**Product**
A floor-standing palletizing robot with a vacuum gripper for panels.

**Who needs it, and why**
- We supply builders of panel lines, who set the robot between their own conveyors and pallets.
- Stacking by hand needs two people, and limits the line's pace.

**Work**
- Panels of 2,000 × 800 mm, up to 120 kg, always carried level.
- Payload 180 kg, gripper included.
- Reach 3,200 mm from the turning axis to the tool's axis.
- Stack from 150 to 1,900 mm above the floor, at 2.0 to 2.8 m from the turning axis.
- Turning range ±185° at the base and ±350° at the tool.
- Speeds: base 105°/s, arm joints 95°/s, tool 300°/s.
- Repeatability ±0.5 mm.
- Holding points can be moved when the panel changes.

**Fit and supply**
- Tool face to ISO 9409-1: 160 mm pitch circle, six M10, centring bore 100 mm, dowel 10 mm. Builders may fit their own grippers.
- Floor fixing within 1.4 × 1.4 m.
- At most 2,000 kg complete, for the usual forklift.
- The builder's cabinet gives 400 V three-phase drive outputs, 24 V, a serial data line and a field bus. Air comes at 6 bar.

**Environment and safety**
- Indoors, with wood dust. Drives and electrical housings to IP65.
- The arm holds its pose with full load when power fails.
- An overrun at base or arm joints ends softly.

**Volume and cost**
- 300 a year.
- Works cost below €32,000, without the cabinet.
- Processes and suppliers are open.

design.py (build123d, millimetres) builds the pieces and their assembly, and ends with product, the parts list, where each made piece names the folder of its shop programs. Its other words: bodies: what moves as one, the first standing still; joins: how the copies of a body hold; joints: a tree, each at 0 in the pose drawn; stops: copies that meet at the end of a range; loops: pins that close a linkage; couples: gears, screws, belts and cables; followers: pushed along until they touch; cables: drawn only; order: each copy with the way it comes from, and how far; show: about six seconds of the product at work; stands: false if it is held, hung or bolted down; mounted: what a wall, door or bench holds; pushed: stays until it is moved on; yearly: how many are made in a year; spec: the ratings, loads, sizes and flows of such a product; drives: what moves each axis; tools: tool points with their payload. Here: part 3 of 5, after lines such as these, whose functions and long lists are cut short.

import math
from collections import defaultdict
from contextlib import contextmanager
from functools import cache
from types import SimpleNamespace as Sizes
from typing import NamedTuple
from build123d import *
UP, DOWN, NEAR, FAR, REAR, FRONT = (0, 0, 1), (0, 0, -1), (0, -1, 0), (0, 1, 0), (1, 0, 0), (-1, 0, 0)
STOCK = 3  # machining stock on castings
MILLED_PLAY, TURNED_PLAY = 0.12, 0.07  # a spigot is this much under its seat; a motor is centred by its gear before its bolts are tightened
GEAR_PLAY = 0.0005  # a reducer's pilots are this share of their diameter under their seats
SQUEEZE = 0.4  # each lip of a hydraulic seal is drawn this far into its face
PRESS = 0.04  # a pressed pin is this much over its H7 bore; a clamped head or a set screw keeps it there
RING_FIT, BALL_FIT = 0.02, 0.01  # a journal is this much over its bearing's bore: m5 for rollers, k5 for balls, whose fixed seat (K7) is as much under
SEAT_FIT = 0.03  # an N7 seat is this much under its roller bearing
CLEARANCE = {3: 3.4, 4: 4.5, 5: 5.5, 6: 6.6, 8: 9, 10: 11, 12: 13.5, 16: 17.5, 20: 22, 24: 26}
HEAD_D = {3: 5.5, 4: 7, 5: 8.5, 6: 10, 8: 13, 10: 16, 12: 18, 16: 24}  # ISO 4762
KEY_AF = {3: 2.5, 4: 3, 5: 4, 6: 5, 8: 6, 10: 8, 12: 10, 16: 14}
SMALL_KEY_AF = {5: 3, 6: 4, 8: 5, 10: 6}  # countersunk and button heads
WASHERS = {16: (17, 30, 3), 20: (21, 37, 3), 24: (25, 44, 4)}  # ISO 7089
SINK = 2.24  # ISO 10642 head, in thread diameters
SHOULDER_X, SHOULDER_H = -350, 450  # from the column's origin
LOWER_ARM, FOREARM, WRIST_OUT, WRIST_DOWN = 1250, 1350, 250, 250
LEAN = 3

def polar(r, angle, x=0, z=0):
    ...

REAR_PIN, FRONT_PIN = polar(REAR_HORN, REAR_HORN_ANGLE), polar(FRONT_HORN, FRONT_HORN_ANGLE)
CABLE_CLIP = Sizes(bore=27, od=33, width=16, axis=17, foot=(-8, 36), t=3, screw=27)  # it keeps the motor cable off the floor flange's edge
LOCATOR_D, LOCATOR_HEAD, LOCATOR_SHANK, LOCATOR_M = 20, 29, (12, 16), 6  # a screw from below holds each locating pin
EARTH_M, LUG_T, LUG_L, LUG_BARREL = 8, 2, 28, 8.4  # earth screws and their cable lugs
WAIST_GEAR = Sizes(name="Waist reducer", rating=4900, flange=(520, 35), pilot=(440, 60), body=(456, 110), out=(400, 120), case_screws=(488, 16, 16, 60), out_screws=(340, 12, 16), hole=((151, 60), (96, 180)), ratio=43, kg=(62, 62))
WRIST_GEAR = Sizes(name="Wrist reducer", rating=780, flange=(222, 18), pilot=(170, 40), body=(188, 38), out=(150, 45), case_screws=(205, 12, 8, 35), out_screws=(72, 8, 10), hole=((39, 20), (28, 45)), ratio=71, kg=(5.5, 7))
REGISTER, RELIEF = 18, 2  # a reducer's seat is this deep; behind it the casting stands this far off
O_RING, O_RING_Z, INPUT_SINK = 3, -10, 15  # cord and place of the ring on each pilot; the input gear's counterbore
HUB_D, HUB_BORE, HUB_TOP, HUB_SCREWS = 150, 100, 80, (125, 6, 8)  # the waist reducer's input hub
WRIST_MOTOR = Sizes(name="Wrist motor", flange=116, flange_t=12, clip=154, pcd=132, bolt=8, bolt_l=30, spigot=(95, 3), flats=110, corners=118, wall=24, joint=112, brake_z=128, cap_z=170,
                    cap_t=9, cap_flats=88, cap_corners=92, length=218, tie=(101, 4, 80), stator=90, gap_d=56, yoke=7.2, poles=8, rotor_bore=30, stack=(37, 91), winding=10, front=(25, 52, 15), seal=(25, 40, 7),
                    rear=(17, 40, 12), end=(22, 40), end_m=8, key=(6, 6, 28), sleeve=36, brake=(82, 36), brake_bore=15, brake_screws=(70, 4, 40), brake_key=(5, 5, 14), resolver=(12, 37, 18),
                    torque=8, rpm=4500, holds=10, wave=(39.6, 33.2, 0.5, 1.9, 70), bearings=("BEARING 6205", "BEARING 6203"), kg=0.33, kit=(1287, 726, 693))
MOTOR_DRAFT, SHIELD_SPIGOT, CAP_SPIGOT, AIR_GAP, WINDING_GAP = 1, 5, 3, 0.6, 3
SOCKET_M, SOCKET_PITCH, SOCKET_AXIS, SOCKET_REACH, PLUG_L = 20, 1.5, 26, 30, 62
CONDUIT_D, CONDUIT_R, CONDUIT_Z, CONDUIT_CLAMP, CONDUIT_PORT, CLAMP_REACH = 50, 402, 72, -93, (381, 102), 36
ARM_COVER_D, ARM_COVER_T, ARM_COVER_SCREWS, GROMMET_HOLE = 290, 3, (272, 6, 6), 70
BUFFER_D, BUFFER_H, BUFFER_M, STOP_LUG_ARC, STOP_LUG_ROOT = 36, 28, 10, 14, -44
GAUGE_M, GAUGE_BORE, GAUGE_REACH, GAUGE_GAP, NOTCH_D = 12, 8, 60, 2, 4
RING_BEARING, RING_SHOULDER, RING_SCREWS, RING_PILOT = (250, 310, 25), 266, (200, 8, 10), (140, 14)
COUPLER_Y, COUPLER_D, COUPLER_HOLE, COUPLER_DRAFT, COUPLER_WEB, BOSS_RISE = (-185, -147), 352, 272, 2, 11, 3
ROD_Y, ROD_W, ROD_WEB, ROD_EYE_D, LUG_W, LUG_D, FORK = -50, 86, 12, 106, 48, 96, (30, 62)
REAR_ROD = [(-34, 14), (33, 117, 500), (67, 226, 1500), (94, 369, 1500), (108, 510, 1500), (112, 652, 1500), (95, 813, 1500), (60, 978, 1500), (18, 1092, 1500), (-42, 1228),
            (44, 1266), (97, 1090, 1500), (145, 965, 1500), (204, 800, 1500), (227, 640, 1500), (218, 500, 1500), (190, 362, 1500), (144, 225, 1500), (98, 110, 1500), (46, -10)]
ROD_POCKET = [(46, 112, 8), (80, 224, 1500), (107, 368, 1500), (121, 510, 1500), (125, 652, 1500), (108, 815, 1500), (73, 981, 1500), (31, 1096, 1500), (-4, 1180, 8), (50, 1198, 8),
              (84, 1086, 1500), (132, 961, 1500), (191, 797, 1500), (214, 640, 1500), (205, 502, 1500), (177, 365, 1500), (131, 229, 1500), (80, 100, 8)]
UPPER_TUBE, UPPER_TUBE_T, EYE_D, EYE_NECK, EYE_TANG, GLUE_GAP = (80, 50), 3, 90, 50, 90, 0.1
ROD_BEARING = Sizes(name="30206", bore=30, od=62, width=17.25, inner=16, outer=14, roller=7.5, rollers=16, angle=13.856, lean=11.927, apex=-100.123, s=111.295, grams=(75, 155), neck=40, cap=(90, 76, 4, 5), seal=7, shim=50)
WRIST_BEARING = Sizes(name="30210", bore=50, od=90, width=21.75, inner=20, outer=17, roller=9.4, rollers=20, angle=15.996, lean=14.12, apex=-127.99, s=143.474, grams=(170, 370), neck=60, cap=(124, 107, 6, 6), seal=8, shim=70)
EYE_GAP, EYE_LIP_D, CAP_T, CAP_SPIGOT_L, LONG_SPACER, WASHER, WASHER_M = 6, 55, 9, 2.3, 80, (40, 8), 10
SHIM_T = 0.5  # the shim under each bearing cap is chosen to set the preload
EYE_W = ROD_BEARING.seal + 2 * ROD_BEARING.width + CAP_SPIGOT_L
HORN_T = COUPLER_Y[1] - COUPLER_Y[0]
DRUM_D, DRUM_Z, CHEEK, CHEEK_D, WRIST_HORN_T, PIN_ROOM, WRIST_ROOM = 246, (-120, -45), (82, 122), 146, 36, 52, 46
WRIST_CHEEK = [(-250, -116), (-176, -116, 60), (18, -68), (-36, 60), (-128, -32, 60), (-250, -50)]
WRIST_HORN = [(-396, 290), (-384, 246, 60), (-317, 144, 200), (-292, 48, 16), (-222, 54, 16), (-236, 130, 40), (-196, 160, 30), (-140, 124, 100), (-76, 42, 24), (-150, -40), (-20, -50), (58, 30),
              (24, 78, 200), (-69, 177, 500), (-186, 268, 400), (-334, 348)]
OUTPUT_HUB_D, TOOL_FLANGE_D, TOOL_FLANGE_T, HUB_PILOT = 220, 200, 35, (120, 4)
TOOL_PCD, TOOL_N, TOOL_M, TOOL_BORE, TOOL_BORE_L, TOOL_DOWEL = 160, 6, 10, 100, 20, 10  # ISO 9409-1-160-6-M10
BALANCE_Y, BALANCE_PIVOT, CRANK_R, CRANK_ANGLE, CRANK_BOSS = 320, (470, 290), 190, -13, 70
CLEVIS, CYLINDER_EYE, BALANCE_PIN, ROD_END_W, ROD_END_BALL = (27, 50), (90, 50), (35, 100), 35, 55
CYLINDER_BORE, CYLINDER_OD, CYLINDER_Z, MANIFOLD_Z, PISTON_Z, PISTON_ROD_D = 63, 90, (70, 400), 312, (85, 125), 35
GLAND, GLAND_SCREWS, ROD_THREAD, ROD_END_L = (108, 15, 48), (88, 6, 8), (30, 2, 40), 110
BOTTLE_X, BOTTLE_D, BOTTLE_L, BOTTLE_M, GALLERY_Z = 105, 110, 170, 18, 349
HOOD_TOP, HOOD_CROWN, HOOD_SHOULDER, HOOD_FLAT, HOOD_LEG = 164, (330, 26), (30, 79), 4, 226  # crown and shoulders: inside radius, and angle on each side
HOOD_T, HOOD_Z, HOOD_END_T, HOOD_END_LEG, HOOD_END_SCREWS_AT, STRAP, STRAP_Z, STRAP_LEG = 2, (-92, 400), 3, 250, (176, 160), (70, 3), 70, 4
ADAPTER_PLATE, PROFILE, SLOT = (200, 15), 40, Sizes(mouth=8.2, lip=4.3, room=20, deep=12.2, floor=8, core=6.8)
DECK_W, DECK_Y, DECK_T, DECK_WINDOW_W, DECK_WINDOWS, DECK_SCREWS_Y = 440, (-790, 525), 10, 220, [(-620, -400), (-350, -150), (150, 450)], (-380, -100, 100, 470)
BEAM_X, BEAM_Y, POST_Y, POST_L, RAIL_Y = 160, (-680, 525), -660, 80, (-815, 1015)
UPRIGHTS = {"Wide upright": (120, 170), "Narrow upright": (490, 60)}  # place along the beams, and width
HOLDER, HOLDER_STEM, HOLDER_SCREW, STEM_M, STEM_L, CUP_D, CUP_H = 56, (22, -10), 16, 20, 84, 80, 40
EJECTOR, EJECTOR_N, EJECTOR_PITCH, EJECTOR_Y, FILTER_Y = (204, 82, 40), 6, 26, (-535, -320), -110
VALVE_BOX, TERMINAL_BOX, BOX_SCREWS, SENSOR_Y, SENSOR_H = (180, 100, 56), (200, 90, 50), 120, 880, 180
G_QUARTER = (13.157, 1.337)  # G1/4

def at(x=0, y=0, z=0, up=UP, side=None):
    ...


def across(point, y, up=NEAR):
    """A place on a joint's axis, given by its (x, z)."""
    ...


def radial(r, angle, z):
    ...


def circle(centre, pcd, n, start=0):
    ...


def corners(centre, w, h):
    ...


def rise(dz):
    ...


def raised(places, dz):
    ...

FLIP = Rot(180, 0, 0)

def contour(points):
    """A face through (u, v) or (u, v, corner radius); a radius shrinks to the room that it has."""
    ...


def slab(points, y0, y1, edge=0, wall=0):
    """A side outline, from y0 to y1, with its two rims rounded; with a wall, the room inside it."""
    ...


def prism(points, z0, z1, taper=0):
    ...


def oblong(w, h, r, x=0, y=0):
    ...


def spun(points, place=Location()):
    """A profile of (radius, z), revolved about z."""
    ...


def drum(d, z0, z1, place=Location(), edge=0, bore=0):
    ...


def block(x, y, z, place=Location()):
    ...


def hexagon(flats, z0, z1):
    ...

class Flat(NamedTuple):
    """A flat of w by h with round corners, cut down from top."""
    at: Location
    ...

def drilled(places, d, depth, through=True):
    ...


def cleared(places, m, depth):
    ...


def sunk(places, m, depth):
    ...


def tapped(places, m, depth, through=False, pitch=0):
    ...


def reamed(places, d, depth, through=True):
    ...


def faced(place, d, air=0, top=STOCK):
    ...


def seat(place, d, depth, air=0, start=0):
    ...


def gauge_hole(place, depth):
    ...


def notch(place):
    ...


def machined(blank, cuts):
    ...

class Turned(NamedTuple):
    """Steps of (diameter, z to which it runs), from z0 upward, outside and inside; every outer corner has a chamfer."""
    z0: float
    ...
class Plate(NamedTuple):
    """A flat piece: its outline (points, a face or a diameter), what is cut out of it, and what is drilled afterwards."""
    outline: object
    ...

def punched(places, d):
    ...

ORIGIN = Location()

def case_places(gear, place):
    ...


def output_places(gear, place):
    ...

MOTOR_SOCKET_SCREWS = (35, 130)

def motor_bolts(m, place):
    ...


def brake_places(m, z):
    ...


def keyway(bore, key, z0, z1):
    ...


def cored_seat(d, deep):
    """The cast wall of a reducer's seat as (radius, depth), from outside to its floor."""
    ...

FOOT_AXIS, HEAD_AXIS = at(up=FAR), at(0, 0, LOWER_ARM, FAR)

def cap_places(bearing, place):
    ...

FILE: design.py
def eye_cuts(place, width, air=0):
    """place is the face that takes the cap."""
    b = ROD_BEARING
    return [seat(place, b.od - SEAT_FIT, width - b.seal, air), seat(place * rise(-width) * FLIP, EYE_LIP_D, b.seal + 1, air), *tapped(cap_places(b, place), b.cap[3], 14)]


def fork_cuts(bearing, faces, cheek, air):
    return [cut for p in faces for cut in (faced(p, bearing.cap[0] + 26, air), *reamed([p], bearing.od - SEAT_FIT, cheek + 2), *tapped(cap_places(bearing, p), bearing.cap[3], 15))]


TOP_EYE_Y = (COUPLER_Y[1] + EYE_GAP, COUPLER_Y[1] + EYE_GAP + EYE_W + LONG_SPACER)
FORK_FACES = [at(0, ROD_Y + FORK[1], 0, FAR), at(0, ROD_Y - FORK[1], 0, NEAR)]


@cache
def rear_rod_casting():
    half = ROD_W / 2
    front = [(ROD_Y + way * w, z, 200) for way in (-1, 1) for w, z in [(FORK[1] - 2, -60), (FORK[1] - 2, 110), (half, 290), (half, 1330)][::way]]
    with BuildPart() as rod:
        add(slab(REAR_ROD, -150, 50))
        add(prism([p if 0 < p[1] < 1000 else p[:2] for p in front], -300, 300).moved(at(up=REAR)), mode=Mode.INTERSECT)
        fillet([e for e in rod.edges() if e.bounding_box().size.Y < 19 and e.bounding_box().size.Z > 0.5 and not (e.geom_type == GeomType.LINE and abs(e.tangent_at().Z) < 0.5)], 3)
        add(drum(ROD_EYE_D, -FORK[1] - STOCK, FORK[1] + STOCK, at(0, ROD_Y, 0, FAR), 3))
        add(drum(ROD_EYE_D, TOP_EYE_Y[0] - STOCK, TOP_EYE_Y[1] + STOCK, HEAD_AXIS, 3))
        for y0, y1 in ((-150, ROD_Y - ROD_WEB / 2), (ROD_Y + ROD_WEB / 2, 50)):
            with BuildPart(mode=Mode.SUBTRACT):
                add(slab(ROD_POCKET, y0, y1, 6))
                add(block((-100, 300), (ROD_Y - FORK[0] - 12, ROD_Y + FORK[0] + 12), (0, 158)), mode=Mode.SUBTRACT)
        add(prism(oblong(2 * FORK[0], 290, 29, ROD_Y), -300, 300).moved(at(up=REAR)), mode=Mode.SUBTRACT)
        for axis in (FOOT_AXIS, HEAD_AXIS):
            add(drum(EYE_LIP_D - 2 * STOCK, -200, 100, axis), mode=Mode.SUBTRACT)
    return rod.part


REAR_ROD_CUTS = [*fork_cuts(ROD_BEARING, FORK_FACES, FORK[1] - FORK[0], EYE_LIP_D - 8), faced(HEAD_AXIS * rise(TOP_EYE_Y[0]) * FLIP, ROD_EYE_D + 4, EYE_LIP_D - 8),
                 faced(HEAD_AXIS * rise(TOP_EYE_Y[1]), ROD_EYE_D + 4, EYE_LIP_D - 8, ROD_Y + ROD_W / 2 - TOP_EYE_Y[1] + 1), *eye_cuts(HEAD_AXIS * rise(TOP_EYE_Y[1]), EYE_W + LONG_SPACER, EYE_LIP_D - 8)]


def make_rear_rod():
    return machined(rear_rod_casting(), REAR_ROD_CUTS)


def rod_eye_outline():
    neck, tang = UPPER_TUBE[0] / 2, UPPER_TUBE[0] / 2 - UPPER_TUBE_T - GLUE_GAP
    half = [(0, neck), (EYE_NECK - 10, neck), (EYE_NECK - 4, tang, 10), (EYE_NECK + EYE_TANG, tang, 4)]
    with BuildSketch() as outline:
        Circle(EYE_D / 2)
        add(contour(half + [(x, -y, *r) for x, y, *r in half[::-1]]))
        fillet([v for v in outline.vertices() if abs(math.hypot(v.X, v.Y) - EYE_D / 2) < 0.01 and abs(abs(v.Y) - neck) < 0.01], 20)
    return outline.face()


ROD_EYE_CUTS = eye_cuts(rise(EYE_W), EYE_W)


def make_rod_eye():
    with BuildPart() as eye:
        extrude(rod_eye_outline(), EYE_W, dir=UP)
    return machined(eye.part, ROD_EYE_CUTS)


def make_upper_rod_tube():
    with BuildPart() as tube:
        with BuildSketch():
            RectangleRounded(*UPPER_TUBE, UPPER_TUBE_T)
            Rectangle(UPPER_TUBE[0] - 2 * UPPER_TUBE_T, UPPER_TUBE[1] - 2 * UPPER_TUBE_T, mode=Mode.SUBTRACT)
        extrude(amount=FOREARM - 2 * EYE_NECK)
    return tube.part


# Pivot pins: z = 0 is the horn's face toward the eye
SPACER_L = EYE_GAP + ROD_BEARING.seal + ROD_BEARING.width - ROD_BEARING.inner


def horn_pin(head, extra):
    end = SPACER_L + 2 * ROD_BEARING.inner + extra - 0.5
    return Turned(-HORN_T - 8, [(head, -HORN_T), (ROD_BEARING.bore + PRESS, -1), (ROD_BEARING.bore + RING_FIT, end)], cuts=tapped([rise(end)], WASHER_M, 26))


def fork_pin(bearing, half):
    back = half - CAP_SPIGOT_L - bearing.width
    return Turned(-back - bearing.inner, [(bearing.bore + RING_FIT, -back), (bearing.neck + PRESS, back), (bearing.bore + RING_FIT, back + bearing.inner)])


def spacer(length):
    return Turned(0, [(ROD_BEARING.neck, length)], [(ROD_BEARING.bore + 0.1, length)], chamfer=0.5)


def bearing_cap(b):
    return Turned(SHIM_T - CAP_SPIGOT_L, [(b.od - SEAT_FIT - MILLED_PLAY, 0), (b.cap[0], CAP_T)], [(b.od - 10, 6), (0, CAP_T)], sunk(cap_places(b, rise(CAP_T)), b.cap[3], CAP_T), chamfer=0.6)


UPPER_PIN, REAR_HORN_PIN, ANCHOR_PIN, WRIST_SHAFT = horn_pin(46, 0), horn_pin(EYE_D, LONG_SPACER), fork_pin(ROD_BEARING, FORK[1]), fork_pin(WRIST_BEARING, CHEEK[1])
PIN_WASHER = Turned(0, [WASHER], cuts=sunk([rise(WASHER[1])], WASHER_M, WASHER[1]), chamfer=0.5)


def make_upper_rod_pin():
    return UPPER_PIN.part()


def make_rear_horn_pin():
    return REAR_HORN_PIN.part()


def make_anchor_pin():
    return ANCHOR_PIN.part()


def make_wrist_shaft():
    return WRIST_SHAFT.part()


def make_seal_spacer():
    return spacer(SPACER_L).part()


def make_long_spacer():
    return spacer(LONG_SPACER).part()


def make_end_washer():
    return PIN_WASHER.part()


def make_rod_bearing_cap():
    return bearing_cap(ROD_BEARING).part()


def make_wrist_bearing_cap():
    return bearing_cap(WRIST_BEARING).part()


# ---- Wrist: its origin is the pivot
WRIST_MOTOR_SEAT, WRIST_GEAR_SEAT = Pos(-WRIST_OUT, 0, DRUM_Z[1]), Pos(-WRIST_OUT, 0, DRUM_Z[0]) * FLIP
CHEEK_FACES = [at(0, -CHEEK[1], 0, NEAR), at(0, CHEEK[1], 0, FAR)]
WRIST_PLUGS = [Pos(-WRIST_OUT, 0, 0) * radial(DRUM_D / 2 + 2, a, -84) for a in (130, 160)]
FLANGE_NOTCH = Pos(-WRIST_GEAR.case_screws[0] / 2, 0, 0)  # between two of the reducer's screws
WRIST_GAUGE = Pos(-WRIST_OUT, 0, DRUM_Z[1] - 2) * FLANGE_NOTCH


@cache
def wrist_casting():
    with BuildPart() as wrist:
        add(spun([(0, DRUM_Z[0] - STOCK), (DRUM_D / 2, DRUM_Z[0] - STOCK), (DRUM_D / 2, DRUM_Z[1] - 2, 12), (74, DRUM_Z[1] - 2), (72, DRUM_Z[1] + STOCK), (0, DRUM_Z[1] + STOCK)], Pos(-WRIST_OUT, 0, 0)))
        for way in (-1, 1):
            add(slab(WRIST_CHEEK, *sorted((way * (CHEEK[0] + 2), way * (CHEEK[1] - 3))), 6))
            add(drum(CHEEK_D, CHEEK[0], CHEEK[1] + STOCK, at(up=(0, way, 0)), 3))
        add(slab([(-170, -108), (-92, -88, 8), (-92, -56, 8), (-170, -56)], -CHEEK[0] - 9, CHEEK[0] + 9))
        add(slab(WRIST_HORN, -CHEEK[1] + 2, -CHEEK[1] + 2 + WRIST_HORN_T, 6))
        add(spun([(0, CHEEK[1] - WRIST_HORN_T - 4), (50, CHEEK[1] - WRIST_HORN_T - 4, 4), (50, CHEEK[1] + 6, 30), (38, -COUPLER_Y[0] + STOCK), (0, -COUPLER_Y[0] + STOCK)], across(FRONT_PIN, 0)))
        for place in WRIST_PLUGS:
            add(drum(30, -12, 0, place))
        add(spun([(0, -9), *cored_seat(WRIST_GEAR.pilot[0], WRIST_ROOM), (0, WRIST_ROOM)], WRIST_GEAR_SEAT * FLIP), mode=Mode.SUBTRACT)
        add(spun([(0, 0), (PIN_ROOM / 2, 0), (PIN_ROOM / 2, -COUPLER_Y[1] - STOCK), (ROD_BEARING.bore / 2 - STOCK, -COUPLER_Y[1] - STOCK), (ROD_BEARING.bore / 2 - STOCK, 200), (0, 200)], across(FRONT_PIN, 0)), mode=Mode.SUBTRACT)
        add(drum(WRIST_BEARING.od - 2 * STOCK, -150, 150, at(up=FAR)), mode=Mode.SUBTRACT)
    return wrist.part


WRIST_CUTS = [faced(WRIST_GEAR_SEAT, DRUM_D + 6, WRIST_GEAR.pilot[0] - 8), seat(WRIST_GEAR_SEAT, WRIST_GEAR.pilot[0], REGISTER, WRIST_GEAR.pilot[0] - 8),
              *tapped(case_places(WRIST_GEAR, WRIST_GEAR_SEAT), WRIST_GEAR.case_screws[2], 20),
              faced(WRIST_MOTOR_SEAT, 148), seat(WRIST_MOTOR_SEAT, WRIST_MOTOR.spigot[0], WRIST_MOTOR.spigot[1] + 1),
              *drilled([WRIST_MOTOR_SEAT], 44, DRUM_Z[1] - DRUM_Z[0] - WRIST_ROOM), *tapped(motor_bolts(WRIST_MOTOR, WRIST_MOTOR_SEAT), WRIST_MOTOR.bolt, 21),
              *fork_cuts(WRIST_BEARING, CHEEK_FACES, CHEEK[1] - CHEEK[0], WRIST_BEARING.od - 8),
              faced(across(FRONT_PIN, COUPLER_Y[0]), 82), *reamed([across(FRONT_PIN, COUPLER_Y[1], FAR)], ROD_BEARING.bore, HORN_T), faced(across(FRONT_PIN, COUPLER_Y[1], FAR), PIN_ROOM - 4),
              *tapped(WRIST_PLUGS, 16, 14, pitch=1.5), *drilled(WRIST_PLUGS, 8, 46), *gauge_hole(WRIST_GAUGE, DRUM_Z[1] - DRUM_Z[0] - 2)]


def make_wrist_housing():
    return machined(wrist_casting(), WRIST_CUTS)


# Output hub and tool flange: z = 0 is the reducer's output face, +z runs to the tool
FLANGE_FACE = WRIST_DOWN + DRUM_Z[0] - WRIST_GEAR.out[1]
HUB_L = FLANGE_FACE - TOOL_FLANGE_T
HUB_RIM = -4
LONG_GAUGE_REACH = WRIST_GAUGE.position.Z - DRUM_Z[0] + WRIST_GEAR.out[1] + HUB_RIM - GAUGE_GAP
OUTPUT_HUB = Turned(HUB_RIM, [(OUTPUT_HUB_D, HUB_L)], [(WRIST_GEAR.out[0], 0), (40, HUB_L - HUB_PILOT[1]), (HUB_PILOT[0], HUB_L)], cleared(output_places(WRIST_GEAR, rise(HUB_L - HUB_PILOT[1])), WRIST_GEAR.out_screws[2], HUB_L - HUB_PILOT[1])
                    + [notch(FLANGE_NOTCH * rise(HUB_RIM) * FLIP)])
TOOL_FLANGE = Turned(HUB_L - HUB_PILOT[1], [(HUB_PILOT[0] - TURNED_PLAY, HUB_L + 0.5), (TOOL_FLANGE_D, FLANGE_FACE)], [(40, FLANGE_FACE - TOOL_BORE_L), (TOOL_BORE, FLANGE_FACE)],
                     cleared(output_places(WRIST_GEAR, rise(FLANGE_FACE - TOOL_BORE_L)), WRIST_GEAR.out_screws[2], TOOL_FLANGE_T - TOOL_BORE_L + HUB_PILOT[1])
                     + tapped(circle(rise(FLANGE_FACE), TOOL_PCD, TOOL_N, 30), TOOL_M, 20) + reamed([Pos(TOOL_PCD / 2, 0, FLANGE_FACE)], TOOL_DOWEL, 14, False))


def make_output_hub():
    return OUTPUT_HUB.part()


def make_tool_flange():
    return TOOL_FLANGE.part()


# ---- Counterbalance: x is up, y across, z toward the lower arm
CRANK_AT = polar(CRANK_R, CRANK_ANGLE + LEAN, SHOULDER_X, SHOULDER_H)
BALANCE_L = math.dist(CRANK_AT, BALANCE_PIVOT)
BALANCE_TILT = math.degrees(math.atan2(CRANK_AT[1] - BALANCE_PIVOT[1], BALANCE_PIVOT[0] - CRANK_AT[0]))
GLAND_FACE = rise(CYLINDER_Z[1])
MANIFOLD_H = BOTTLE_X + 26
BOTTLE_PLACES = [at(way * BOTTLE_X, 0, MANIFOLD_Z, DOWN) for way in (-1, 1)]
GALLERY_PLUGS = [at(way * MANIFOLD_H, 0, GALLERY_Z, (way, 0, 0)) for way in (-1, 1)]
HOOD_LEAN = HOOD_CROWN[1] + HOOD_SHOULDER[1]
HOOD_KNUCKLE = polar(HOOD_FLAT, HOOD_CROWN[1] + 90, *polar(HOOD_CROWN[0] - HOOD_SHOULDER[0], HOOD_CROWN[1], HOOD_TOP - HOOD_CROWN[0]))  # the centre of a shoulder


def on_leg(way, down, out, z):
    """A place on a leg of the hood, so far down from its shoulder and out from its inside."""
    x, y = polar(down, HOOD_LEAN + 90, *polar(HOOD_SHOULDER[0] + out, HOOD_LEAN, *HOOD_KNUCKLE))
    return at(x, way * y, z, (*polar(1, way * HOOD_LEAN), 0), UP)


def hood_outline(out, leg):
    """A shallow crown, two round shoulders and two legs that lean in."""
    (crown, turn), shoulder = HOOD_CROWN, HOOD_SHOULDER[0] + out
    half = [polar(crown + out, turn, HOOD_TOP - crown), *(polar(shoulder, a, *HOOD_KNUCKLE) for a in (turn, (turn + HOOD_LEAN) / 2, HOOD_LEAN)), tuple(on_leg(1, leg, out, 0).position)[:2]]
    far, near = half, [(x, -y) for x, y in half]
    with BuildSketch() as outline:
        with BuildLine():
            ThreePointArc(near[0], (HOOD_TOP + out, 0), far[0])
            for side in (near, far):
                Line(*side[:2])
                ThreePointArc(*side[1:4])
                Line(*side[3:])
            Line(near[-1], far[-1])
        make_face()
    return outline.face()


HOOD_SIDE_SCREWS = [on_leg(1, down, 0, 376) for down in (78, 116)]  # the leg toward the column only rests on its bar
HOOD_END_SCREWS = corners(rise(HOOD_Z[0]) * FLIP, *HOOD_END_SCREWS_AT)
PISTON_GROOVE, GLAND_GROOVE, ROD_SEAL, ROD_WIPER = (CYLINDER_BORE - 10, PISTON_Z[0] + 16, PISTON_Z[0] + 24), (CYLINDER_BORE - 5, -30, -26), (PISTON_ROD_D, 45, 10), (PISTON_ROD_D, 45, 7)


@cache
def cylinder_casting():
    with BuildPart() as body:
        add(spun([(0, 30), (22, 30), (24, 56), (CYLINDER_OD / 2, 72, 8), (CYLINDER_OD / 2, CYLINDER_Z[1]), (0, CYLINDER_Z[1])]))
        add(drum(CYLINDER_EYE[0], -CYLINDER_EYE[1] / 2, CYLINDER_EYE[1] / 2, at(up=FAR), 3))
        add(prism(oblong(2 * MANIFOLD_H, 48, 8), MANIFOLD_Z, CYLINDER_Z[1] - 34))
        add(drum(GLAND[0] + 4, MANIFOLD_Z + 20, CYLINDER_Z[1] + STOCK, edge=3))
        bar = [tuple(on_leg(way, down, 0, 0).position)[:2] for way in (-1, 1) for down in (66, 128)[::way]]  # bar and cross carry the hood
        add(prism([(*p, 3) for p in bar], 366, 386))
        add(slab([(-16, -36), (-22, HOOD_Z[0] + 4), (22, HOOD_Z[0] + 4), (16, -36)], -12, 12))
        for place in HOOD_END_SCREWS[:2]:
            add(prism(oblong(2 * math.hypot(place.position.X, place.position.Y) + 22, 22, 10), HOOD_Z[0], HOOD_Z[0] + 14).rotate(Axis.Z, math.degrees(math.atan2(place.position.Y, place.position.X))))
        add(drum(CYLINDER_BORE - 8, CYLINDER_Z[0] + 4, CYLINDER_Z[1] + 9), mode=Mode.SUBTRACT)
    return body.part


CYLINDER_CUTS = [faced(GLAND_FACE, GLAND[0] + 10, CYLINDER_BORE - 10), *reamed([GLAND_FACE], CYLINDER_BORE, CYLINDER_Z[1] - CYLINDER_Z[0], False), *tapped(circle(GLAND_FACE, *GLAND_SCREWS[:2]), GLAND_SCREWS[2], 20),
                 *reamed([at(0, CYLINDER_EYE[1] / 2, 0, FAR)], BALANCE_PIN[0] + 4, CYLINDER_EYE[1]), *drilled(GALLERY_PLUGS, 12, MANIFOLD_H - CYLINDER_BORE / 2 + 2), *tapped(GALLERY_PLUGS, 16, 14, pitch=1.5),
                 *tapped(BOTTLE_PLACES, BOTTLE_M, 17, pitch=1.5), *drilled(BOTTLE_PLACES, 8, GALLERY_Z - MANIFOLD_Z, False), *tapped(HOOD_SIDE_SCREWS, 6, 14), *tapped(HOOD_END_SCREWS, 6, 14, True), *drilled([radial(CYLINDER_OD / 2, 0, 79)], 4, 20)]
CYLINDER_GLAND = Turned(-GLAND[2], [(CYLINDER_BORE - 0.05, 0), (GLAND[0], GLAND[1])], [(ROD_SEAL[1], ROD_SEAL[2] - GLAND[2]), (PISTON_ROD_D, GLAND[1] - ROD_WIPER[2]), (ROD_WIPER[1], GLAND[1])],
                        cleared(circle(rise(GLAND[1]), *GLAND_SCREWS[:2]), GLAND_SCREWS[2], GLAND[1]), [GLAND_GROOVE])
ROD_TIP = round(BALANCE_L - ROD_END_L + ROD_THREAD[2], 1)
PISTON_ROD = Turned(PISTON_Z[0], [(CYLINDER_BORE - 0.08, PISTON_Z[1]), (PISTON_ROD_D - 0.06, BALANCE_L - ROD_END_L), (ROD_THREAD[0], ROD_TIP)],
                    cuts=drilled([radial(PISTON_ROD_D / 2, 0, BALANCE_L - ROD_END_L - 18)], 8, PISTON_ROD_D),  # a bar holds the rod while its end is tightened
                    grooves=[PISTON_GROOVE, (ROD_THREAD[0] - 3, BALANCE_L - ROD_END_L, BALANCE_L - ROD_END_L + 4)])
CYLINDER_PIN = Turned(-BALANCE_PIN[1], [(BALANCE_PIN[0] + PRESS, 0), (52, 8)])


def make_cylinder_body():
    return machined(cylinder_casting(), CYLINDER_CUTS)


def make_cylinder_gland():
    return CYLINDER_GLAND.part()


def make_piston_rod():
    return PISTON_ROD.part()


def make_cylinder_pin():
    return CYLINDER_PIN.part()


def arch(out, t, leg, z0, z1):
    """A sheet rolled to the hood's outline."""
    with BuildPart() as part:
        with BuildSketch(Plane.XY.offset(z0)):
            add(hood_outline(out + t, leg))
            add(hood_outline(out, leg + 9), mode=Mode.SUBTRACT)
            for way in (-1, 1):  # square ends
                add(contour([tuple(on_leg(way, leg + down, out + side, 0).position)[:2] for down, side in ((0, -1), (0, t + 1), (9, t + 1), (9, -1))]), mode=Mode.SUBTRACT)
        extrude(amount=z1 - z0)
    return part.part


def hood_end_outline():
    with BuildSketch() as outline:
        add(hood_outline(HOOD_T + 4, HOOD_END_LEG))
        fillet(outline.vertices().group_by(Axis.X)[0], 50)
    return outline.face()


HOOD_END = Plate(hood_end_outline(), HOOD_END_T, punched(HOOD_END_SCREWS, CLEARANCE[6]))
HOOD_STRIP = (12, 6, HOOD_Z[1] - HOOD_Z[0])
HOOD_CUTS = cleared(raised(HOOD_SIDE_SCREWS, HOOD_T), 6, HOOD_T)


def make_hood():
    return machined(arch(0, HOOD_T, HOOD_LEG, *HOOD_Z), HOOD_CUTS)


def make_hood_end():
    return HOOD_END.part()


def make_hood_strap():
    return arch(HOOD_T, STRAP[1], STRAP_LEG, 0, STRAP[0])


def make_hood_strip():
    with BuildPart() as strip:
        Box(*HOOD_STRIP, align=(Align.CENTER, Align.CENTER, Align.MIN))
    return strip.part


# ---- Gripper
BEAM_Z = -DECK_T - PROFILE / 2
CROSS_Z = BEAM_Z - PROFILE - POST_L
RAIL_X, RAIL_Z = BEAM_X + PROFILE + DECK_T, CROSS_Z - PROFILE
BEAM_L, CROSS_L, RAIL_L = BEAM_Y[1] - BEAM_Y[0], 2 * RAIL_X + PROFILE, RAIL_Y[1] - RAIL_Y[0]
TOOL_SCREWS, TOOL_PIN = circle(ORIGIN, TOOL_PCD, TOOL_N, 30), Pos(TOOL_PCD / 2, 0, 0)
GRIPPER_PLATE = Turned(-ADAPTER_PLATE[1], [(ADAPTER_PLATE[0], 0), (TOOL_BORE - TURNED_PLAY, DECK_T + 6)], [(60, DECK_T + 6)],  # it centres the deck from below
                       cleared(TOOL_SCREWS, TOOL_M, ADAPTER_PLATE[1]) + reamed([TOOL_PIN], TOOL_DOWEL, ADAPTER_PLATE[1]))
DECK_SCREWS, POST_SCREWS = ([Pos(way * BEAM_X, y, 0) for way in (-1, 1) for y in ys] for ys in (DECK_SCREWS_Y, [POST_Y]))
VALVE_BOX_AT, TERMINAL_BOX_AT = (Pos(way * (size[0] / 2 + 20), DECK_Y[0] + size[1] / 2, -DECK_T) for way, size in ((1, VALVE_BOX), (-1, TERMINAL_BOX)))
BOX_THREADS = tapped([Pos(way * BOX_SCREWS / 2, 0, 0) for way in (-1, 1)], 8, 14)
BOX_FEET = [box * hole.at * rise(DECK_T) for box in (VALVE_BOX_AT, TERMINAL_BOX_AT) for hole in BOX_THREADS]
DECK = Plate(oblong(DECK_W, DECK_Y[1] - DECK_Y[0], 12, 0, sum(DECK_Y) / 2), DECK_T, [(0, 0, TOOL_BORE + 1)], [oblong(DECK_WINDOW_W, b - a, 30, 0, (a + b) / 2) for a, b in DECK_WINDOWS],
             cleared(raised(TOOL_SCREWS + [TOOL_PIN], DECK_T), TOOL_M, DECK_T) + cleared(raised(DECK_SCREWS + POST_SCREWS + BOX_FEET, DECK_T), 8, DECK_T))


def upright_screws(name, place):
    """Two in the rail and two in the beam."""
    return corners(place, UPRIGHTS[name][1] - 32, BEAM_Z - RAIL_Z)


def upright(name):
    return Plate(oblong(UPRIGHTS[name][1], BEAM_Z - RAIL_Z + PROFILE - 2, 4), DECK_T, cuts=cleared(upright_screws(name, rise(DECK_T)), 8, DECK_T))


def profile_outline():
    """40 x 40 aluminium profile, slot 8."""
    h, s = PROFILE / 2, SLOT
    half = [(s.floor / 2, h - s.deep), (s.room / 2, h - s.lip - 2), (s.room / 2, h - s.lip), (s.mouth / 2, h - s.lip), (s.mouth / 2, h), (h - 2, h)]
    side = [(-x, y) for x, y in half[::-1]] + half
    return [(round(x * c + y * n, 3), round(y * c - x * n, 3)) for c, n in ((1, 0), (0, 1), (-1, 0), (0, -1)) for x, y in side]


def profile_bar(length, cuts=()):
    with BuildPart() as bar:
        with BuildSketch():
            add(contour(profile_outline()))
            Circle(SLOT.core / 2, mode=Mode.SUBTRACT)
        extrude(amount=length / 2, both=True)
    return machined(bar.part, cuts)


def cross_holes(*along):
    return cleared([at(0, PROFILE / 2, z, FAR) for z in along], 8, PROFILE)


BEAM_CUTS, CROSS_CUTS = cross_holes(sum(BEAM_Y) / 2 - POST_Y), cross_holes(-RAIL_X, RAIL_X)
POST_CUTS = cleared([rise(POST_L / 2)], 8, POST_L)
# A holder bears on the rail's side at x = 0, with a tongue in its slot
HOLDER_OUTLINE = [(x, way * y) for way in (-1, 1) for x, y in [(PROFILE, PROFILE / 2), (0, PROFILE / 2), (0, SLOT.mouth / 2 - 0.4), (-2, SLOT.mouth / 2 - 0.4)][::way]]
HOLDER_CUTS = tapped([at(HOLDER_STEM[0], PROFILE / 2, HOLDER_STEM[1], FAR)], STEM_M, PROFILE, True, 1.5) + cleared([at(PROFILE, 0, HOLDER_SCREW, REAR)], 8, PROFILE + 2)


def make_gripper_deck():
    return DECK.part()


def make_gripper_plate():
    return GRIPPER_PLATE.part()


def make_wide_upright():
    return upright("Wide upright").part()


def make_narrow_upright():
    return upright("Narrow upright").part()


def make_gripper_beam():
    return profile_bar(BEAM_L, BEAM_CUTS)


def make_gripper_post():
    return profile_bar(POST_L, POST_CUTS)


def make_gripper_cross_beam():
    return profile_bar(CROSS_L, CROSS_CUTS)


def make_gripper_rail():
    return profile_bar(RAIL_L)


def make_cup_holder():
    return machined(prism(HOLDER_OUTLINE, -HOLDER / 2, HOLDER / 2), HOLDER_CUTS)


# ---- Standard fasteners
def shank(m, length):
    return [(0, -length), (m / 2 - 0.6, -length), (m / 2, 0.6 - length)]


def socket_screw(profile, flats, z0, z1):
    with BuildPart() as screw:
        add(spun(profile))
        add(hexagon(flats, z0, z1), mode=Mode.SUBTRACT)
    return screw.part


def make_cap_screw(m, length):
    r = HEAD_D[m] / 2
    return socket_screw([*shank(m, length), (m / 2, 0), (r, 0), (r, 0.9 * m), (0.88 * r, m), (0, m)], KEY_AF[m], 0.45 * m, m)


def make_countersunk_screw(m, length):
    return socket_screw([*shank(m, length), (m / 2, (1 - SINK) * m / 2), (SINK * m / 2, 0), (0, 0)], SMALL_KEY_AF[m], -0.44 * m, 0)


def make_flange_screw(m, length):
    r = HEAD_D[m] / 2
    return socket_screw([*shank(m, length), (m / 2, 0), (1.1 * m, 0), (1.1 * m, 1.5), (r, 2.2), (r, m), (0.88 * r, 1.1 * m), (0, 1.1 * m)], KEY_AF[m], 0.55 * m, 1.1 * m)


def make_button_screw(m, length):
    r, h = (m + 4.5) / 2, 0.55 * m
    return socket_screw([*shank(m, length), (m / 2, 0), (r, 0), (r, 0.15 * h), (0.8 * r, 0.8 * h, m), (0.45 * r, h), (0, h)], SMALL_KEY_AF[m], 0.3 * h, h)


def make_set_screw(m, length):
    return socket_screw([*shank(m, length), (m / 2, 0), (0, 0)], m / 2, -0.6 * m, 0)


def hexagon_head(m, high):
    with BuildPart() as head:
        add(hexagon(1.5 * m, 0, high))
        add(spun([(0, 0), (0.74 * m, 0), (m, 0.15 * m), (m, high - 0.15 * m), (0.74 * m, high), (0, high)]), mode=Mode.INTERSECT)
    return head.part


def make_hexagon_bolt(m, length):
    with BuildPart() as bolt:
        add(hexagon_head(m, 0.625 * m))
        add(spun([*shank(m, length), (m / 2, 0), (0, 0)]))
    return bolt.part


def make_nut(m):
    with BuildPart() as nut:
        add(hexagon_head(m, 0.9 * m))
        Cylinder(m / 2, 2 * m, mode=Mode.SUBTRACT)
    return nut.part


def make_washer(m):
    bore, d, t = WASHERS[m]
    return drum(d, 0, t, bore=bore)


def make_stud(m, length):
    return spun([*shank(m, length), (m / 2, 0), (0, 0)])


def make_dowel(d, length):
    return spun([(0, 0), (0.4 * d, 0), (d / 2, 0.1 * d), (d / 2, length - 0.1 * d), (0.4 * d, length), (0, length)])


LOCATOR_THREAD = tapped([rise(-LOCATOR_SHANK[1]) * FLIP], LOCATOR_M, 14)

def make_locating_pin(flattened):  # z = 0 is the top of its shank
    r = LOCATOR_D / 2
    with BuildPart() as pin:
        add(spun([(0, 0), (r - 0.02, 0), (r - 0.02, LOCATOR_HEAD - 8), (r - 2, LOCATOR_HEAD), (0, LOCATOR_HEAD)]))
        if flattened:
            add(prism([(-7, 0), (-3, -r), (3, -r), (7, 0), (3, r), (-3, r)], 0, LOCATOR_HEAD), mode=Mode.INTERSECT)
        add(spun([*shank(*LOCATOR_SHANK), (LOCATOR_SHANK[0] / 2, 0), (0, 0)]))
    return machined(pin.part, LOCATOR_THREAD)


LUG_MOUTH = at(LUG_L, 0, LUG_BARREL / 2, REAR)


def make_cable_lug():
    with BuildPart() as lug:
        add(prism([(-7.5, -7.5, 7), (14, -7.5, 5), (14, 7.5, 5), (-7.5, 7.5, 7)], 0, LUG_T))
        add(drum(LUG_BARREL, 11 - LUG_L, 0, LUG_MOUTH * Pos(0, 0.2, 0)))
        add(drum(CLEARANCE[EARTH_M], 0, LUG_T), mode=Mode.SUBTRACT)
    return lug.part


def make_shim(b):  # DIN 988
    return drum(b.od - 0.3, 0, SHIM_T, bore=b.shim)


def make_wave_washer(m):
    od, bore, t, high, _ = m.wave
    rim = lambda d: Edge.make_spline([(*polar(d / 2, a), (high - t) / 2 * (1 + math.cos(math.radians(3 * a)))) for a in range(0, 360, 10)], periodic=True)
    with BuildPart() as washer:
        extrude(Face.make_surface_from_curves(rim(bore), rim(od)), amount=t, dir=UP)
    return washer.part


def make_key(width, high, length):  # DIN 6885 A
    with BuildPart() as key:
        with BuildSketch():
            SlotOverall(length, width)
        extrude(amount=high)
    return key.part


def make_screw_plug():  # DIN 908 M16 x 1.5
    return socket_screw([*shank(16, 12), (8, 0), (10.5, 0), (10.5, 2.5), (10, 3), (0, 3)], 8, -4.5, 3)


def make_slot_nut():  # slot 8, M8; z = 0 bears on the lips
    half = [(4.35, -6.4), (6.75, -4), (6.75, 0), (3.9, 0), (3.9, 1.2)]
    with BuildPart() as nut:
        with BuildSketch(Plane.YZ.offset(-8)):
            add(contour(half + [(-y, z) for y, z in half[::-1]]))
        extrude(amount=22)
        Cylinder(4, 20, mode=Mode.SUBTRACT)
    return nut.part


# ---- Bearings and seals
def make_ball_bearing_inner(bore, od, width):
    return spun([(bore / 2, 0, 0.6), (r := (bore + 0.32 * (od - bore)) / 2, 0), (r, width), (bore / 2, width, 0.6)])


def make_ball_bearing_outer(bore, od, width):
    lip, race = (bore + 0.32 * (od - bore)) / 2 + 0.1, (bore + 0.72 * (od - bore)) / 2
    return spun([(lip, 0.3), (race, 0.3), (race, 0), (od / 2, 0, 0.6), (od / 2, width, 0.6), (race, width), (race, width - 0.3), (lip, width - 0.3)])


def make_taper_outer(b):
    slope = math.tan(math.radians(b.angle))
    return spun([(0.04 - b.apex * slope, 0), (b.od / 2, 0, 1), (b.od / 2, b.outer), (0.04 + (b.outer - b.apex) * slope, b.outer)])


def make_taper_inner(b):
    half, long = math.radians(b.angle - b.lean), 0.68 * b.inner
    low, high = b.width - 0.87 * b.inner, b.width - 0.19 * b.inner
    r_low, r_high = ((z - b.apex) * math.tan(math.radians(b.lean) - half) + 0.05 for z in (low, high))
    small, large = r_low + 0.12 * b.roller, r_high + 0.35 * b.roller
    with BuildPart() as ring:
        add(spun([(b.bore / 2, b.width - b.inner), (small, b.width - b.inner), (small, low), (r_low, low), (r_high, high), (large, high), (large, b.width), (b.bore / 2, b.width, 1)]))
        with Locations(*[Rot(0, 0, 360 * k / b.rollers) * rise(b.apex) * Rot(0, b.lean, 0) * rise(b.s) for k in range(b.rollers)]):
            Cone((b.s - long / 2) * math.tan(half), (b.s + long / 2) * math.tan(half), long)
    return ring.part


def ring_race(gap):
    """The track of the crossed rollers, from z = 0 upward."""
    bore, od, width = RING_BEARING
    r, h = (bore + od) / 4 + gap, 0.3 * width
    return [(r, 0), (r, width / 2 - h), (r + h, width / 2), (r, width / 2 + h), (r, width)]


def make_ring_bearing_inner():
    return spun([(RING_BEARING[0] / 2, RING_BEARING[2], 1), (RING_BEARING[0] / 2, 0, 1), *ring_race(-0.1)])


def make_ring_bearing_outer():
    return spun([(RING_BEARING[1] / 2, RING_BEARING[2], 1), (RING_BEARING[1] / 2, 0, 1), *ring_race(0.1)])


def make_shaft_seal(d, od, width):  # DIN 3760 A; the air side is z = 0
    r, h = d / 2, (od - d) / 2
    ring = [(0.93, 0), (1, 0.1), (1, 0.9), (0.93, 1), (0.76, 1), (0.72, 0.95), (0.72, 0.28)]
    lip = [(0.3, 0.28), (0.25, 0.42), (0.41, 0.62), (0.36, 0.88), (0.3, 0.95), (0.23, 0.95), (0, 0.72), (0.205, 0.28), (0.22, 0)]
    return spun([(r + a * h, b * width) for a, b in ring] + [(r + a * width, b * width) for a, b in lip])


def make_cup_seal(d, od, width):  # its lips face z = 0
    r, h = d / 2, (od - d) / 2
    return spun([(r - SQUEEZE, 0), (r + 0.3 * h, 0), (r + 0.5 * h, 0.45 * width), (r + 0.7 * h, 0), (r + h + SQUEEZE, 0), (r + h, 0.6 * width), (r + h, width), (r, width), (r, 0.6 * width)])


def make_o_ring(bore, cord):
    with BuildPart() as ring:
        Torus((bore + cord) / 2, cord / 2)
    return ring.part


# ---- Cycloidal reducers: case, output and input
def o_ring_bore(gear):
    return gear.pilot[0] - 1.6 * O_RING


def carrier(gear, gap):
    """The output's outline inside the case, with the tracks of its two main bearings."""
    r, low, step = gear.pilot[0] / 2 - 20 + gap, -gear.pilot[1], gear.body[1] - 12
    tracks = [p for z in (low + 16, step - 14) for p in ((r, z - 8), (r + 8, z), (r, z + 8))]
    return [(r, low), *tracks, (r, step - gap), (gear.out[0] * (1 - GEAR_PLAY) / 2 + gap, step - gap)]


def make_reducer_case(gear):
    pilot, root, (flange, t), (body, high) = gear.pilot[0] * (1 - GEAR_PLAY) / 2, o_ring_bore(gear) / 2, gear.flange, gear.body
    inside = carrier(gear, 0.2)
    case = spun([(pilot, -gear.pilot[1], 2), (pilot, O_RING_Z - 2), (root, O_RING_Z - 2), (root, O_RING_Z + 2), (pilot, O_RING_Z + 2), (pilot, 0), (flange / 2, 0), (flange / 2, t, 1), (body / 2, t), (body / 2, high, 2),
                 (inside[-1][0], high), *inside[::-1]])
    return machined(case, cleared(case_places(gear, rise(t)), gear.case_screws[2], t) + drilled([Pos(-gear.case_screws[0] / 2, 0, t)], GAUGE_BORE, t))


def reducer_threads(gear):
    return tapped(output_places(gear, rise(gear.out[1])), gear.out_screws[2], 2 * gear.out_screws[2])


def hub_track(r, z):
    """The bearing of the waist's input hub."""
    return [(r, z + 7), (r + 7, z), (r, z - 7)]


def make_reducer_output(gear):
    (wide, first), (narrow, second), low, face = *gear.hole, -gear.pilot[1], gear.out[1]
    outside, track = carrier(gear, 0), hub_track(wide / 2, low + first / 2) if gear is WAIST_GEAR else []
    end = [(narrow / 2, face)] if low + second >= face else [(0, face), (0, low + second), (narrow / 2, low + second)]
    return machined(spun([*outside, (outside[-1][0], face, 1), *end, (narrow / 2, low + first), (wide / 2, low + first), *track, (wide / 2, low)]), reducer_threads(gear))


HUB_THREADS = tapped(circle(ORIGIN, *HUB_SCREWS[:2]), HUB_SCREWS[2], 20)


def make_input_hub():
    r, low = (HUB_D - 0.04) / 2, 0.5 - HUB_TOP
    return machined(spun([(HUB_BORE / 2, 0), (r, 0, 0.8), *hub_track(r, WAIST_GEAR.pilot[1] / 2 - HUB_TOP), (r, low), (HUB_BORE / 2, low)]), HUB_THREADS)


def input_reach(gear, distance):
    """From the motor's flange to the tip of the input gear; distance is that to the reducer's seat."""
    return distance - gear.pilot[1] + gear.hole[1][1] - 5


def make_input_gear(m, gear, distance):
    tip, sleeve, teeth = -input_reach(gear, distance), -m.end[1] - 2, gear.hole[1][0] / 2 - 0.5
    stem, screw, head = teeth - 3, CLEARANCE[m.end_m] / 2, HEAD_D[m.end_m] / 2 + 1.5
    with BuildPart() as shaft:
        add(spun([(m.end[0] / 2, 0), (m.sleeve / 2, 0), (m.sleeve / 2, sleeve - 4, 1), (stem, sleeve - 8), (stem, tip + 20), (teeth, tip + 18), (teeth, tip, 1), (head, tip), (head, tip + INPUT_SINK), (screw, tip + INPUT_SINK),
                  (screw, sleeve + 1), (m.end[0] / 2, sleeve + 1)]))
        add(keyway(m.end[0], m.key, sleeve + 1, 0), mode=Mode.SUBTRACT)
    return shaft.part


# ---- What a motor holds
def stator_slots(m):
    inner, outer = m.gap_d / 2 + 2, m.stator / 2 - m.yoke
    return [prism([polar(r, 30 * k + a) for r, a in ((inner, -6), (outer, -9), (outer, 9), (inner, 6))], *m.stack) for k in range(12)]


def make_stator(m):
    with BuildPart() as stack:
        add(drum(m.stator, *m.stack, bore=m.gap_d))
        add(stator_slots(m), mode=Mode.SUBTRACT)
    return stack.part


def make_winding(m):
    with BuildPart() as winding:
        add(stator_slots(m))
        for z, way in zip(m.stack, (-1, 1)):
            add(spun([(m.gap_d / 2 + 1, z), (0.44 * m.stator, z), (0.44 * m.stator, z + way * m.winding, 5), (m.gap_d / 2 + 1, z + way * m.winding, 5)]))
    return winding.part


def make_rotor(m):
    r = m.gap_d / 2 - AIR_GAP
    with BuildPart() as rotor:
        add(drum(2 * r, *m.stack, bore=m.rotor_bore))
        add([block((r - 3, r + 1), (-1.5, 1.5), m.stack, Rot(0, 0, 360 * (k + 0.5) / m.poles)) for k in range(m.poles)], mode=Mode.SUBTRACT)  # gaps between the magnets
    return rotor.part


def brake_seat(m):
    """Where the heads of the brake's screws bear."""
    return m.brake_z + m.brake[1] - m.brake_screws[1] - 1


def make_brake_body(m):
    z, r, hub, disc, screw = m.brake_z, m.brake[0] / 2, m.brake_bore / 2 + 9, 0.38 * m.brake[0] + 0.5, m.brake_screws[1]
    body = spun([(hub, z), (r, z), (r, z + m.brake[1], 1), (hub, z + m.brake[1]), (hub, z + 13.2), (disc, z + 13.2), (disc, z + 4.8), (hub, z + 4.8)])
    leads = Flat(Pos(r, 0, z - 1), 24, 14, m.brake[1] + 1, 7)
    return machined(body, [leads, *cleared(brake_places(m, brake_seat(m)), screw, m.brake[1]), *(faced(p, HEAD_D[screw] + 1, top=screw + 2) for p in brake_places(m, brake_seat(m)))])


def make_brake_disc(m):
    z, bore, disc, high = m.brake_z, m.brake_bore / 2, 0.38 * m.brake[0], m.brake_key[2] + 4
    with BuildPart() as part:
        add(spun([(bore, z + 1), (bore + 8, z + 1), (bore + 8, z + 5), (disc, z + 5), (disc, z + 13), (bore + 8, z + 13), (bore + 8, z + high), (bore, z + high)]))
        add(keyway(m.brake_bore, m.brake_key, z, z + high), mode=Mode.SUBTRACT)
    return part.part


def make_resolver_stator(m):
    bore, od, width = m.resolver
    return drum(od - 0.04, 0, width, bore=(bore + od) / 2 + 0.3)


def make_resolver_rotor(m):
    bore, od, width = m.resolver
    return drum((bore + od) / 2 - 0.3, 0, width, bore=bore)


# ---- Connectors; a socket stands on z = 0 and the angled one's plug leaves along +x
SOCKET_NOSE = at(SOCKET_REACH, 0, SOCKET_AXIS, REAR)
PLUG_GRIP, HOOD = 14, Sizes(w=43, h=120, base=28, high=62, gland=(32, 36))


def make_angled_socket():  # M23, swivelling
    with BuildPart() as socket:
        add(spun([*shank(SOCKET_M, 9), (SOCKET_M / 2, 0), (13.5, 0), (13.5, 4), (11, 5), (11, SOCKET_AXIS), (0, SOCKET_AXIS)]))
        add(spun([(0, -SOCKET_REACH - 14), (13, -SOCKET_REACH - 14, 5), (13, -PLUG_GRIP), (11.5, -PLUG_GRIP), (11.5, 0, 0.6), (0, 0)], SOCKET_NOSE))
        add(drum(14, -9, SOCKET_AXIS - 4), mode=Mode.SUBTRACT)
    return socket.part


def make_round_plug():
    end = PLUG_L - PLUG_GRIP
    return spun([(11.5, -PLUG_GRIP), (14, -PLUG_GRIP, 1), (14, 8, 1), (12, 8), (12, end - 16), (13, end - 16), (13, end, 4), (7.5, end), (7.5, end - 12), (0, end - 12), (0, 0), (11.5, 0)])


def make_motor_socket():  # heavy-duty connector, size 24 B
    with BuildPart() as socket:
        add(prism(oblong(HOOD.w + 2, MOTOR_SOCKET_SCREWS[1] + 12, 4), 0, 5))
        add(prism(oblong(HOOD.w, HOOD.h, 5), 0, HOOD.base))
        add(prism(oblong(HOOD.w - 9, HOOD.h - 16, 4), -14, HOOD.base + 6))
        for x in (-HOOD.w / 2 - 1.7, HOOD.w / 2 + 1.7):  # locking levers
            add([block((x - 1.5, x + 1.5), (y - 9, y + 9), (10, HOOD.base + 20)) for y in (-40, 40)])
        add([drum(8, -HOOD.w / 2 - 4, HOOD.w / 2 + 4, at(0, y, 16, REAR)) for y in (-40, 40)])
    return machined(socket.part, cleared(corners(rise(5), *MOTOR_SOCKET_SCREWS), 4, 5))


MOTOR_GLAND = at(0, -HOOD.h / 2, HOOD.base + HOOD.gland[1], NEAR)


def make_motor_plug():
    with BuildPart() as plug:
        add(prism(oblong(HOOD.w, HOOD.h, 5), HOOD.base, HOOD.base + HOOD.high))
        fillet(plug.edges().group_by(Axis.Z)[-1], 4)
        add(spun([(0, -1), (20, -1), (20, 10), (18, 10), (18, HOOD.gland[0], 6), (0, HOOD.gland[0])], MOTOR_GLAND))
        add(drum(26.5, 12, HOOD.gland[0], MOTOR_GLAND), mode=Mode.SUBTRACT)
        add(prism(oblong(HOOD.w - 8, HOOD.h - 8, 4), HOOD.base, HOOD.base + 6), mode=Mode.SUBTRACT)
    return plug.part


def make_air_inlet():
    with BuildPart() as elbow:
        add(spun([*shank(SOCKET_M, 9), (SOCKET_M / 2, 0), (9, 0), (9, SOCKET_AXIS), (0, SOCKET_AXIS)]))
        add(hexagon(24, 0, 8))
        add(drum(22, -SOCKET_REACH - 11, 0, SOCKET_NOSE, 3))
        add(drum(12.2, -SOCKET_REACH - 5, 0, SOCKET_NOSE), mode=Mode.SUBTRACT)
        add(drum(9, -9, SOCKET_AXIS), mode=Mode.SUBTRACT)
    return elbow.part


def make_conduit_clamp():
    with BuildPart() as clamp:
        add(drum(CONDUIT_D + 18, -17, 17, at(0, 0, CLAMP_REACH, REAR), 3))
        add(spun([*shank(10, 18), (5, 0), (14, 0), (14, 8), (0, 8)]))
        for way in (-1, 1):
            add(block((-12, 12), sorted((way * 28, way * 44)), (CLAMP_REACH - 9, CLAMP_REACH + 9)))
        add(drum(CONDUIT_D + 1, -20, 20, at(0, 0, CLAMP_REACH, REAR)), mode=Mode.SUBTRACT)
    return clamp.part


def make_cable_clip():  # z = 0 bears on the floor flange; the cable runs along y
    c, ring = CABLE_CLIP, at(0, 0, CABLE_CLIP.axis, FAR)
    with BuildPart() as clip:
        add(drum(c.od, -c.width / 2, c.width / 2, ring))
        add(block(c.foot, (-c.width / 2, c.width / 2), (0, c.t)))
        add(drum(c.bore, -c.width, c.width, ring), mode=Mode.SUBTRACT)
    return machined(clip.part, cleared([Pos(c.screw, 0, c.t)], 8, c.t))


def make_grommet():
    r, t = GROMMET_HOLE / 2, ARM_COVER_T
    return spun([(r - 5, -3, 2), (r + 3, -3), (r + 3, 0), (r, 0), (r, t), (r + 5, t), (r + 5, t + 3, 2), (r - 5, t + 3, 2)])


# ---- Fittings of the arm
def make_buffer():
    return spun([*shank(BUFFER_M, 15), (BUFFER_M / 2, 0), (BUFFER_D / 2, 0), (BUFFER_D / 2 - 2, BUFFER_H, 5), (0, BUFFER_H)])


def make_zeroing_cartridge(reach):  # the gauge pushes its sprung pin down to the notch
    with BuildPart() as cartridge:
        add(spun([(0, -reach), (0.5, -reach), (2, 2 - reach), (2, -12), *shank(GAUGE_M, 12)[1:], (GAUGE_M / 2, 0), (8, 0), (8, 12), (10, 12), (10, 24, 2), (0, 24)]))
        add(hexagon(19, 0, 8))
    return cartridge.part


# ---- Counterbalance
def make_bush():
    return drum(BALANCE_PIN[0] + 4, -CYLINDER_EYE[1] / 2, CYLINDER_EYE[1] / 2, bore=BALANCE_PIN[0] + 0.1)


def make_rod_end_ball():
    with BuildPart() as ball:
        Sphere(ROD_END_BALL / 2)
        Box(ROD_END_BALL, ROD_END_BALL, ROD_END_W, mode=Mode.INTERSECT)
        Cylinder(BALANCE_PIN[0] / 2, ROD_END_W, mode=Mode.SUBTRACT)
    return ball.part


ROD_END_MOUTH = at(ROD_END_L, up=REAR)


def make_rod_end():
    with BuildPart() as eye:
        add(drum(84, -13, 13, edge=3))
        add(spun([(0, 0), (21, 0, 1), (21, -52), (12, -76), (0, -76)], ROD_END_MOUTH))
        add(drum(ROD_THREAD[0], -ROD_THREAD[2] - 5, 0, ROD_END_MOUTH), mode=Mode.SUBTRACT)
        Sphere(ROD_END_BALL / 2 + 0.05, mode=Mode.SUBTRACT)
    return eye.part


def make_fill_coupling():
    with BuildPart() as coupling:
        add(spun([*shank(16, 12), (8, 0), (8, 16), (10, 16), (10, 34, 2), (0, 34)]))
        add(hexagon(22, 0, 8))
    return coupling.part


def make_rupture_plug():
    with BuildPart() as plug:
        add(spun([*shank(16, 12), (8, 0), (0, 0)]))
        add(hexagon(22, 0, 12))
        add(drum(6, 4, 12), mode=Mode.SUBTRACT)
    return plug.part


def make_accumulator():
    r = BOTTLE_D / 2
    with BuildPart() as bottle:
        add(spun([*shank(BOTTLE_M, 14), (BOTTLE_M / 2, 0), (15, 0), (15, 16), (r, 16, r - 16), (r, BOTTLE_L - 14, r - 16), (14, BOTTLE_L - 14), (14, BOTTLE_L, 2), (0, BOTTLE_L)]))
        add(hexagon(36, 0, 14))
        add(spun([(0, -14), (4, -14), (4, 21), (r - 5, 21, r - 21), (r - 5, BOTTLE_L - 19, r - 21), (0, BOTTLE_L - 19)]), mode=Mode.SUBTRACT)
    return bottle.part


# ---- Gripper
STEM_TOP = PROFILE + 24


def make_cup_stem():  # z = 0 bears under the holder; the spring lies in the sleeve
    with BuildPart() as stem:
        add(spun([(3, STEM_TOP - 16), (4.1, STEM_TOP - 16), (4.1, STEM_TOP), (7.5, STEM_TOP), (7.5, PROFILE + 6), (STEM_M / 2, PROFILE + 4), (STEM_M / 2, -0.6 * STEM_L), (7, -0.6 * STEM_L - 2), (7, 12 - STEM_L),
                  (10, 10 - STEM_L), (10, -STEM_L - 6), (G_QUARTER[0] / 2, -STEM_L - 6), (G_QUARTER[0] / 2, 4 - STEM_L), (3, 4 - STEM_L)]))
        add(hexagon(24, -6, 0) - drum(6, -6, 0))
    return stem.part


def make_suction_cup():
    r = CUP_D / 2
    with BuildPart() as cup:
        add(spun([(3, 8), (G_QUARTER[0] / 2, 8), (G_QUARTER[0] / 2, 0), (9, 0), (9, -6), (0.6 * r, -8, 14), (0.72 * r, -0.62 * CUP_H, 14), (r - 1, 9 - CUP_H, 5), (r, -CUP_H), (r - 3, -CUP_H), (0.6 * r, 10 - CUP_H), (0.4 * r, -16), (3, -16)]))
        add(hexagon(19, -7, 0) - drum(6, -7, 0))
    return cup.part


# Ejectors and filter bear on a beam's side at z = 0, with y up
EJECTOR_FEET, FILTER_FEET = ([Pos(way * x, 0, 6) for way in (-1, 1)] for x in (EJECTOR[0] / 2 - 10, 36))
EJECTOR_OUTLETS = [at(EJECTOR_PITCH * (k - (EJECTOR_N - 1) / 2), 18 - EJECTOR[1], 24, NEAR) for k in range(EJECTOR_N)]
FILTER_PORTS = [at(way * 25, -36, 32, (way, 0, 0)) for way in (-1, 1)]


def make_ejector():
    long, high, deep = EJECTOR
    with BuildPart() as ejector:
        add(prism(oblong(long, high - 12, 4, 0, 24 - high / 2), 0, 6))
        for outlet in EJECTOR_OUTLETS:
            x = outlet.position.X
            add(prism(oblong(EJECTOR_PITCH - 4, high - 16, 2, x, 24 - high / 2), 6, deep))
            add([prism(oblong(15, 18, 2, x, y), deep, deep + 8) for y in (4, -18)])  # suction and blow-off valves
            add(drum(14, deep, deep + 12, Pos(x, -39, 0), 2))  # silencer
            add(drum(14, -14, 0, outlet))
    return machined(ejector.part, cleared(EJECTOR_FEET, 8, 6))


def make_air_filter():
    with BuildPart() as unit:
        add(prism(oblong(92, 34, 4), 0, 6))
        add(prism(oblong(50, 56, 5, 0, -26), 0, 54))
        add(spun([(0, 50), (20, 50), (20, 108, 10), (5, 108), (5, 118), (0, 118)], at(0, 0, 30, NEAR)))  # bowl
        add(drum(36, 54, 64, Pos(0, -28, 0), 2))  # gauge
    return machined(unit.part, cleared(FILTER_FEET, 8, 6))


def hung_box(size):  # z = 0 bears under the deck
    with BuildPart() as box:
        add(prism(oblong(*size[:2], 6), -size[2], 0))
        fillet(box.edges().group_by(Axis.Z)[0], 3)
    return machined(box.part, BOX_THREADS)


def make_valve_box():
    with BuildPart() as box:
        add(hung_box(VALVE_BOX))
        add([prism(oblong(26, 22, 2, x, -16), -1, 3).moved(at(0, -VALVE_BOX[1] / 2, 0, NEAR)) for x in (-26, 26)])  # pressure switches
    return box.part


def make_terminal_box():
    return hung_box(TERMINAL_BOX)


SENSOR_FEET, SENSOR_SOCKET = [Pos(way * 24, 0, PROFILE) for way in (-1, 1)], at(-34, SENSOR_H + 22, PROFILE / 2, FAR)


def make_panel_sensor():  # z = 0 bears on the rail's side, y is up
    upward = at(0, 0, PROFILE / 2, FAR)
    with BuildPart() as sensor:
        add(prism(oblong(124, 52, 4), 0, PROFILE))
        add([drum(12, 0, SENSOR_H - 10, Pos(x, 0, 0) * upward) for x in (-50, 50)])  # guide rods
        add(block((-60, 60), (58, 66), (4, PROFILE - 4)))
        add(prism(oblong(130, 46, 6, 0, SENSOR_H - 23), -4, PROFILE + 4))
        add(drum(30, PROFILE + 4, PROFILE + 14, Pos(-20, SENSOR_H - 23, 0), 3))
        add(drum(18, -24, 0, SENSOR_SOCKET, 2))
        add(drum(8, -96, SENSOR_H - 10, upward, 2))  # feeler
    return machined(sensor.part, cleared(SENSOR_FEET, 8, PROFILE))


# ---- Where each copy stands, what it moves with, what it is joined to, and the order of assembly
PLACES, BODIES, JOINS, ORDER, FASTENERS = defaultdict(list), defaultdict(list), [], [], {}
BENCHES = [ORDER]
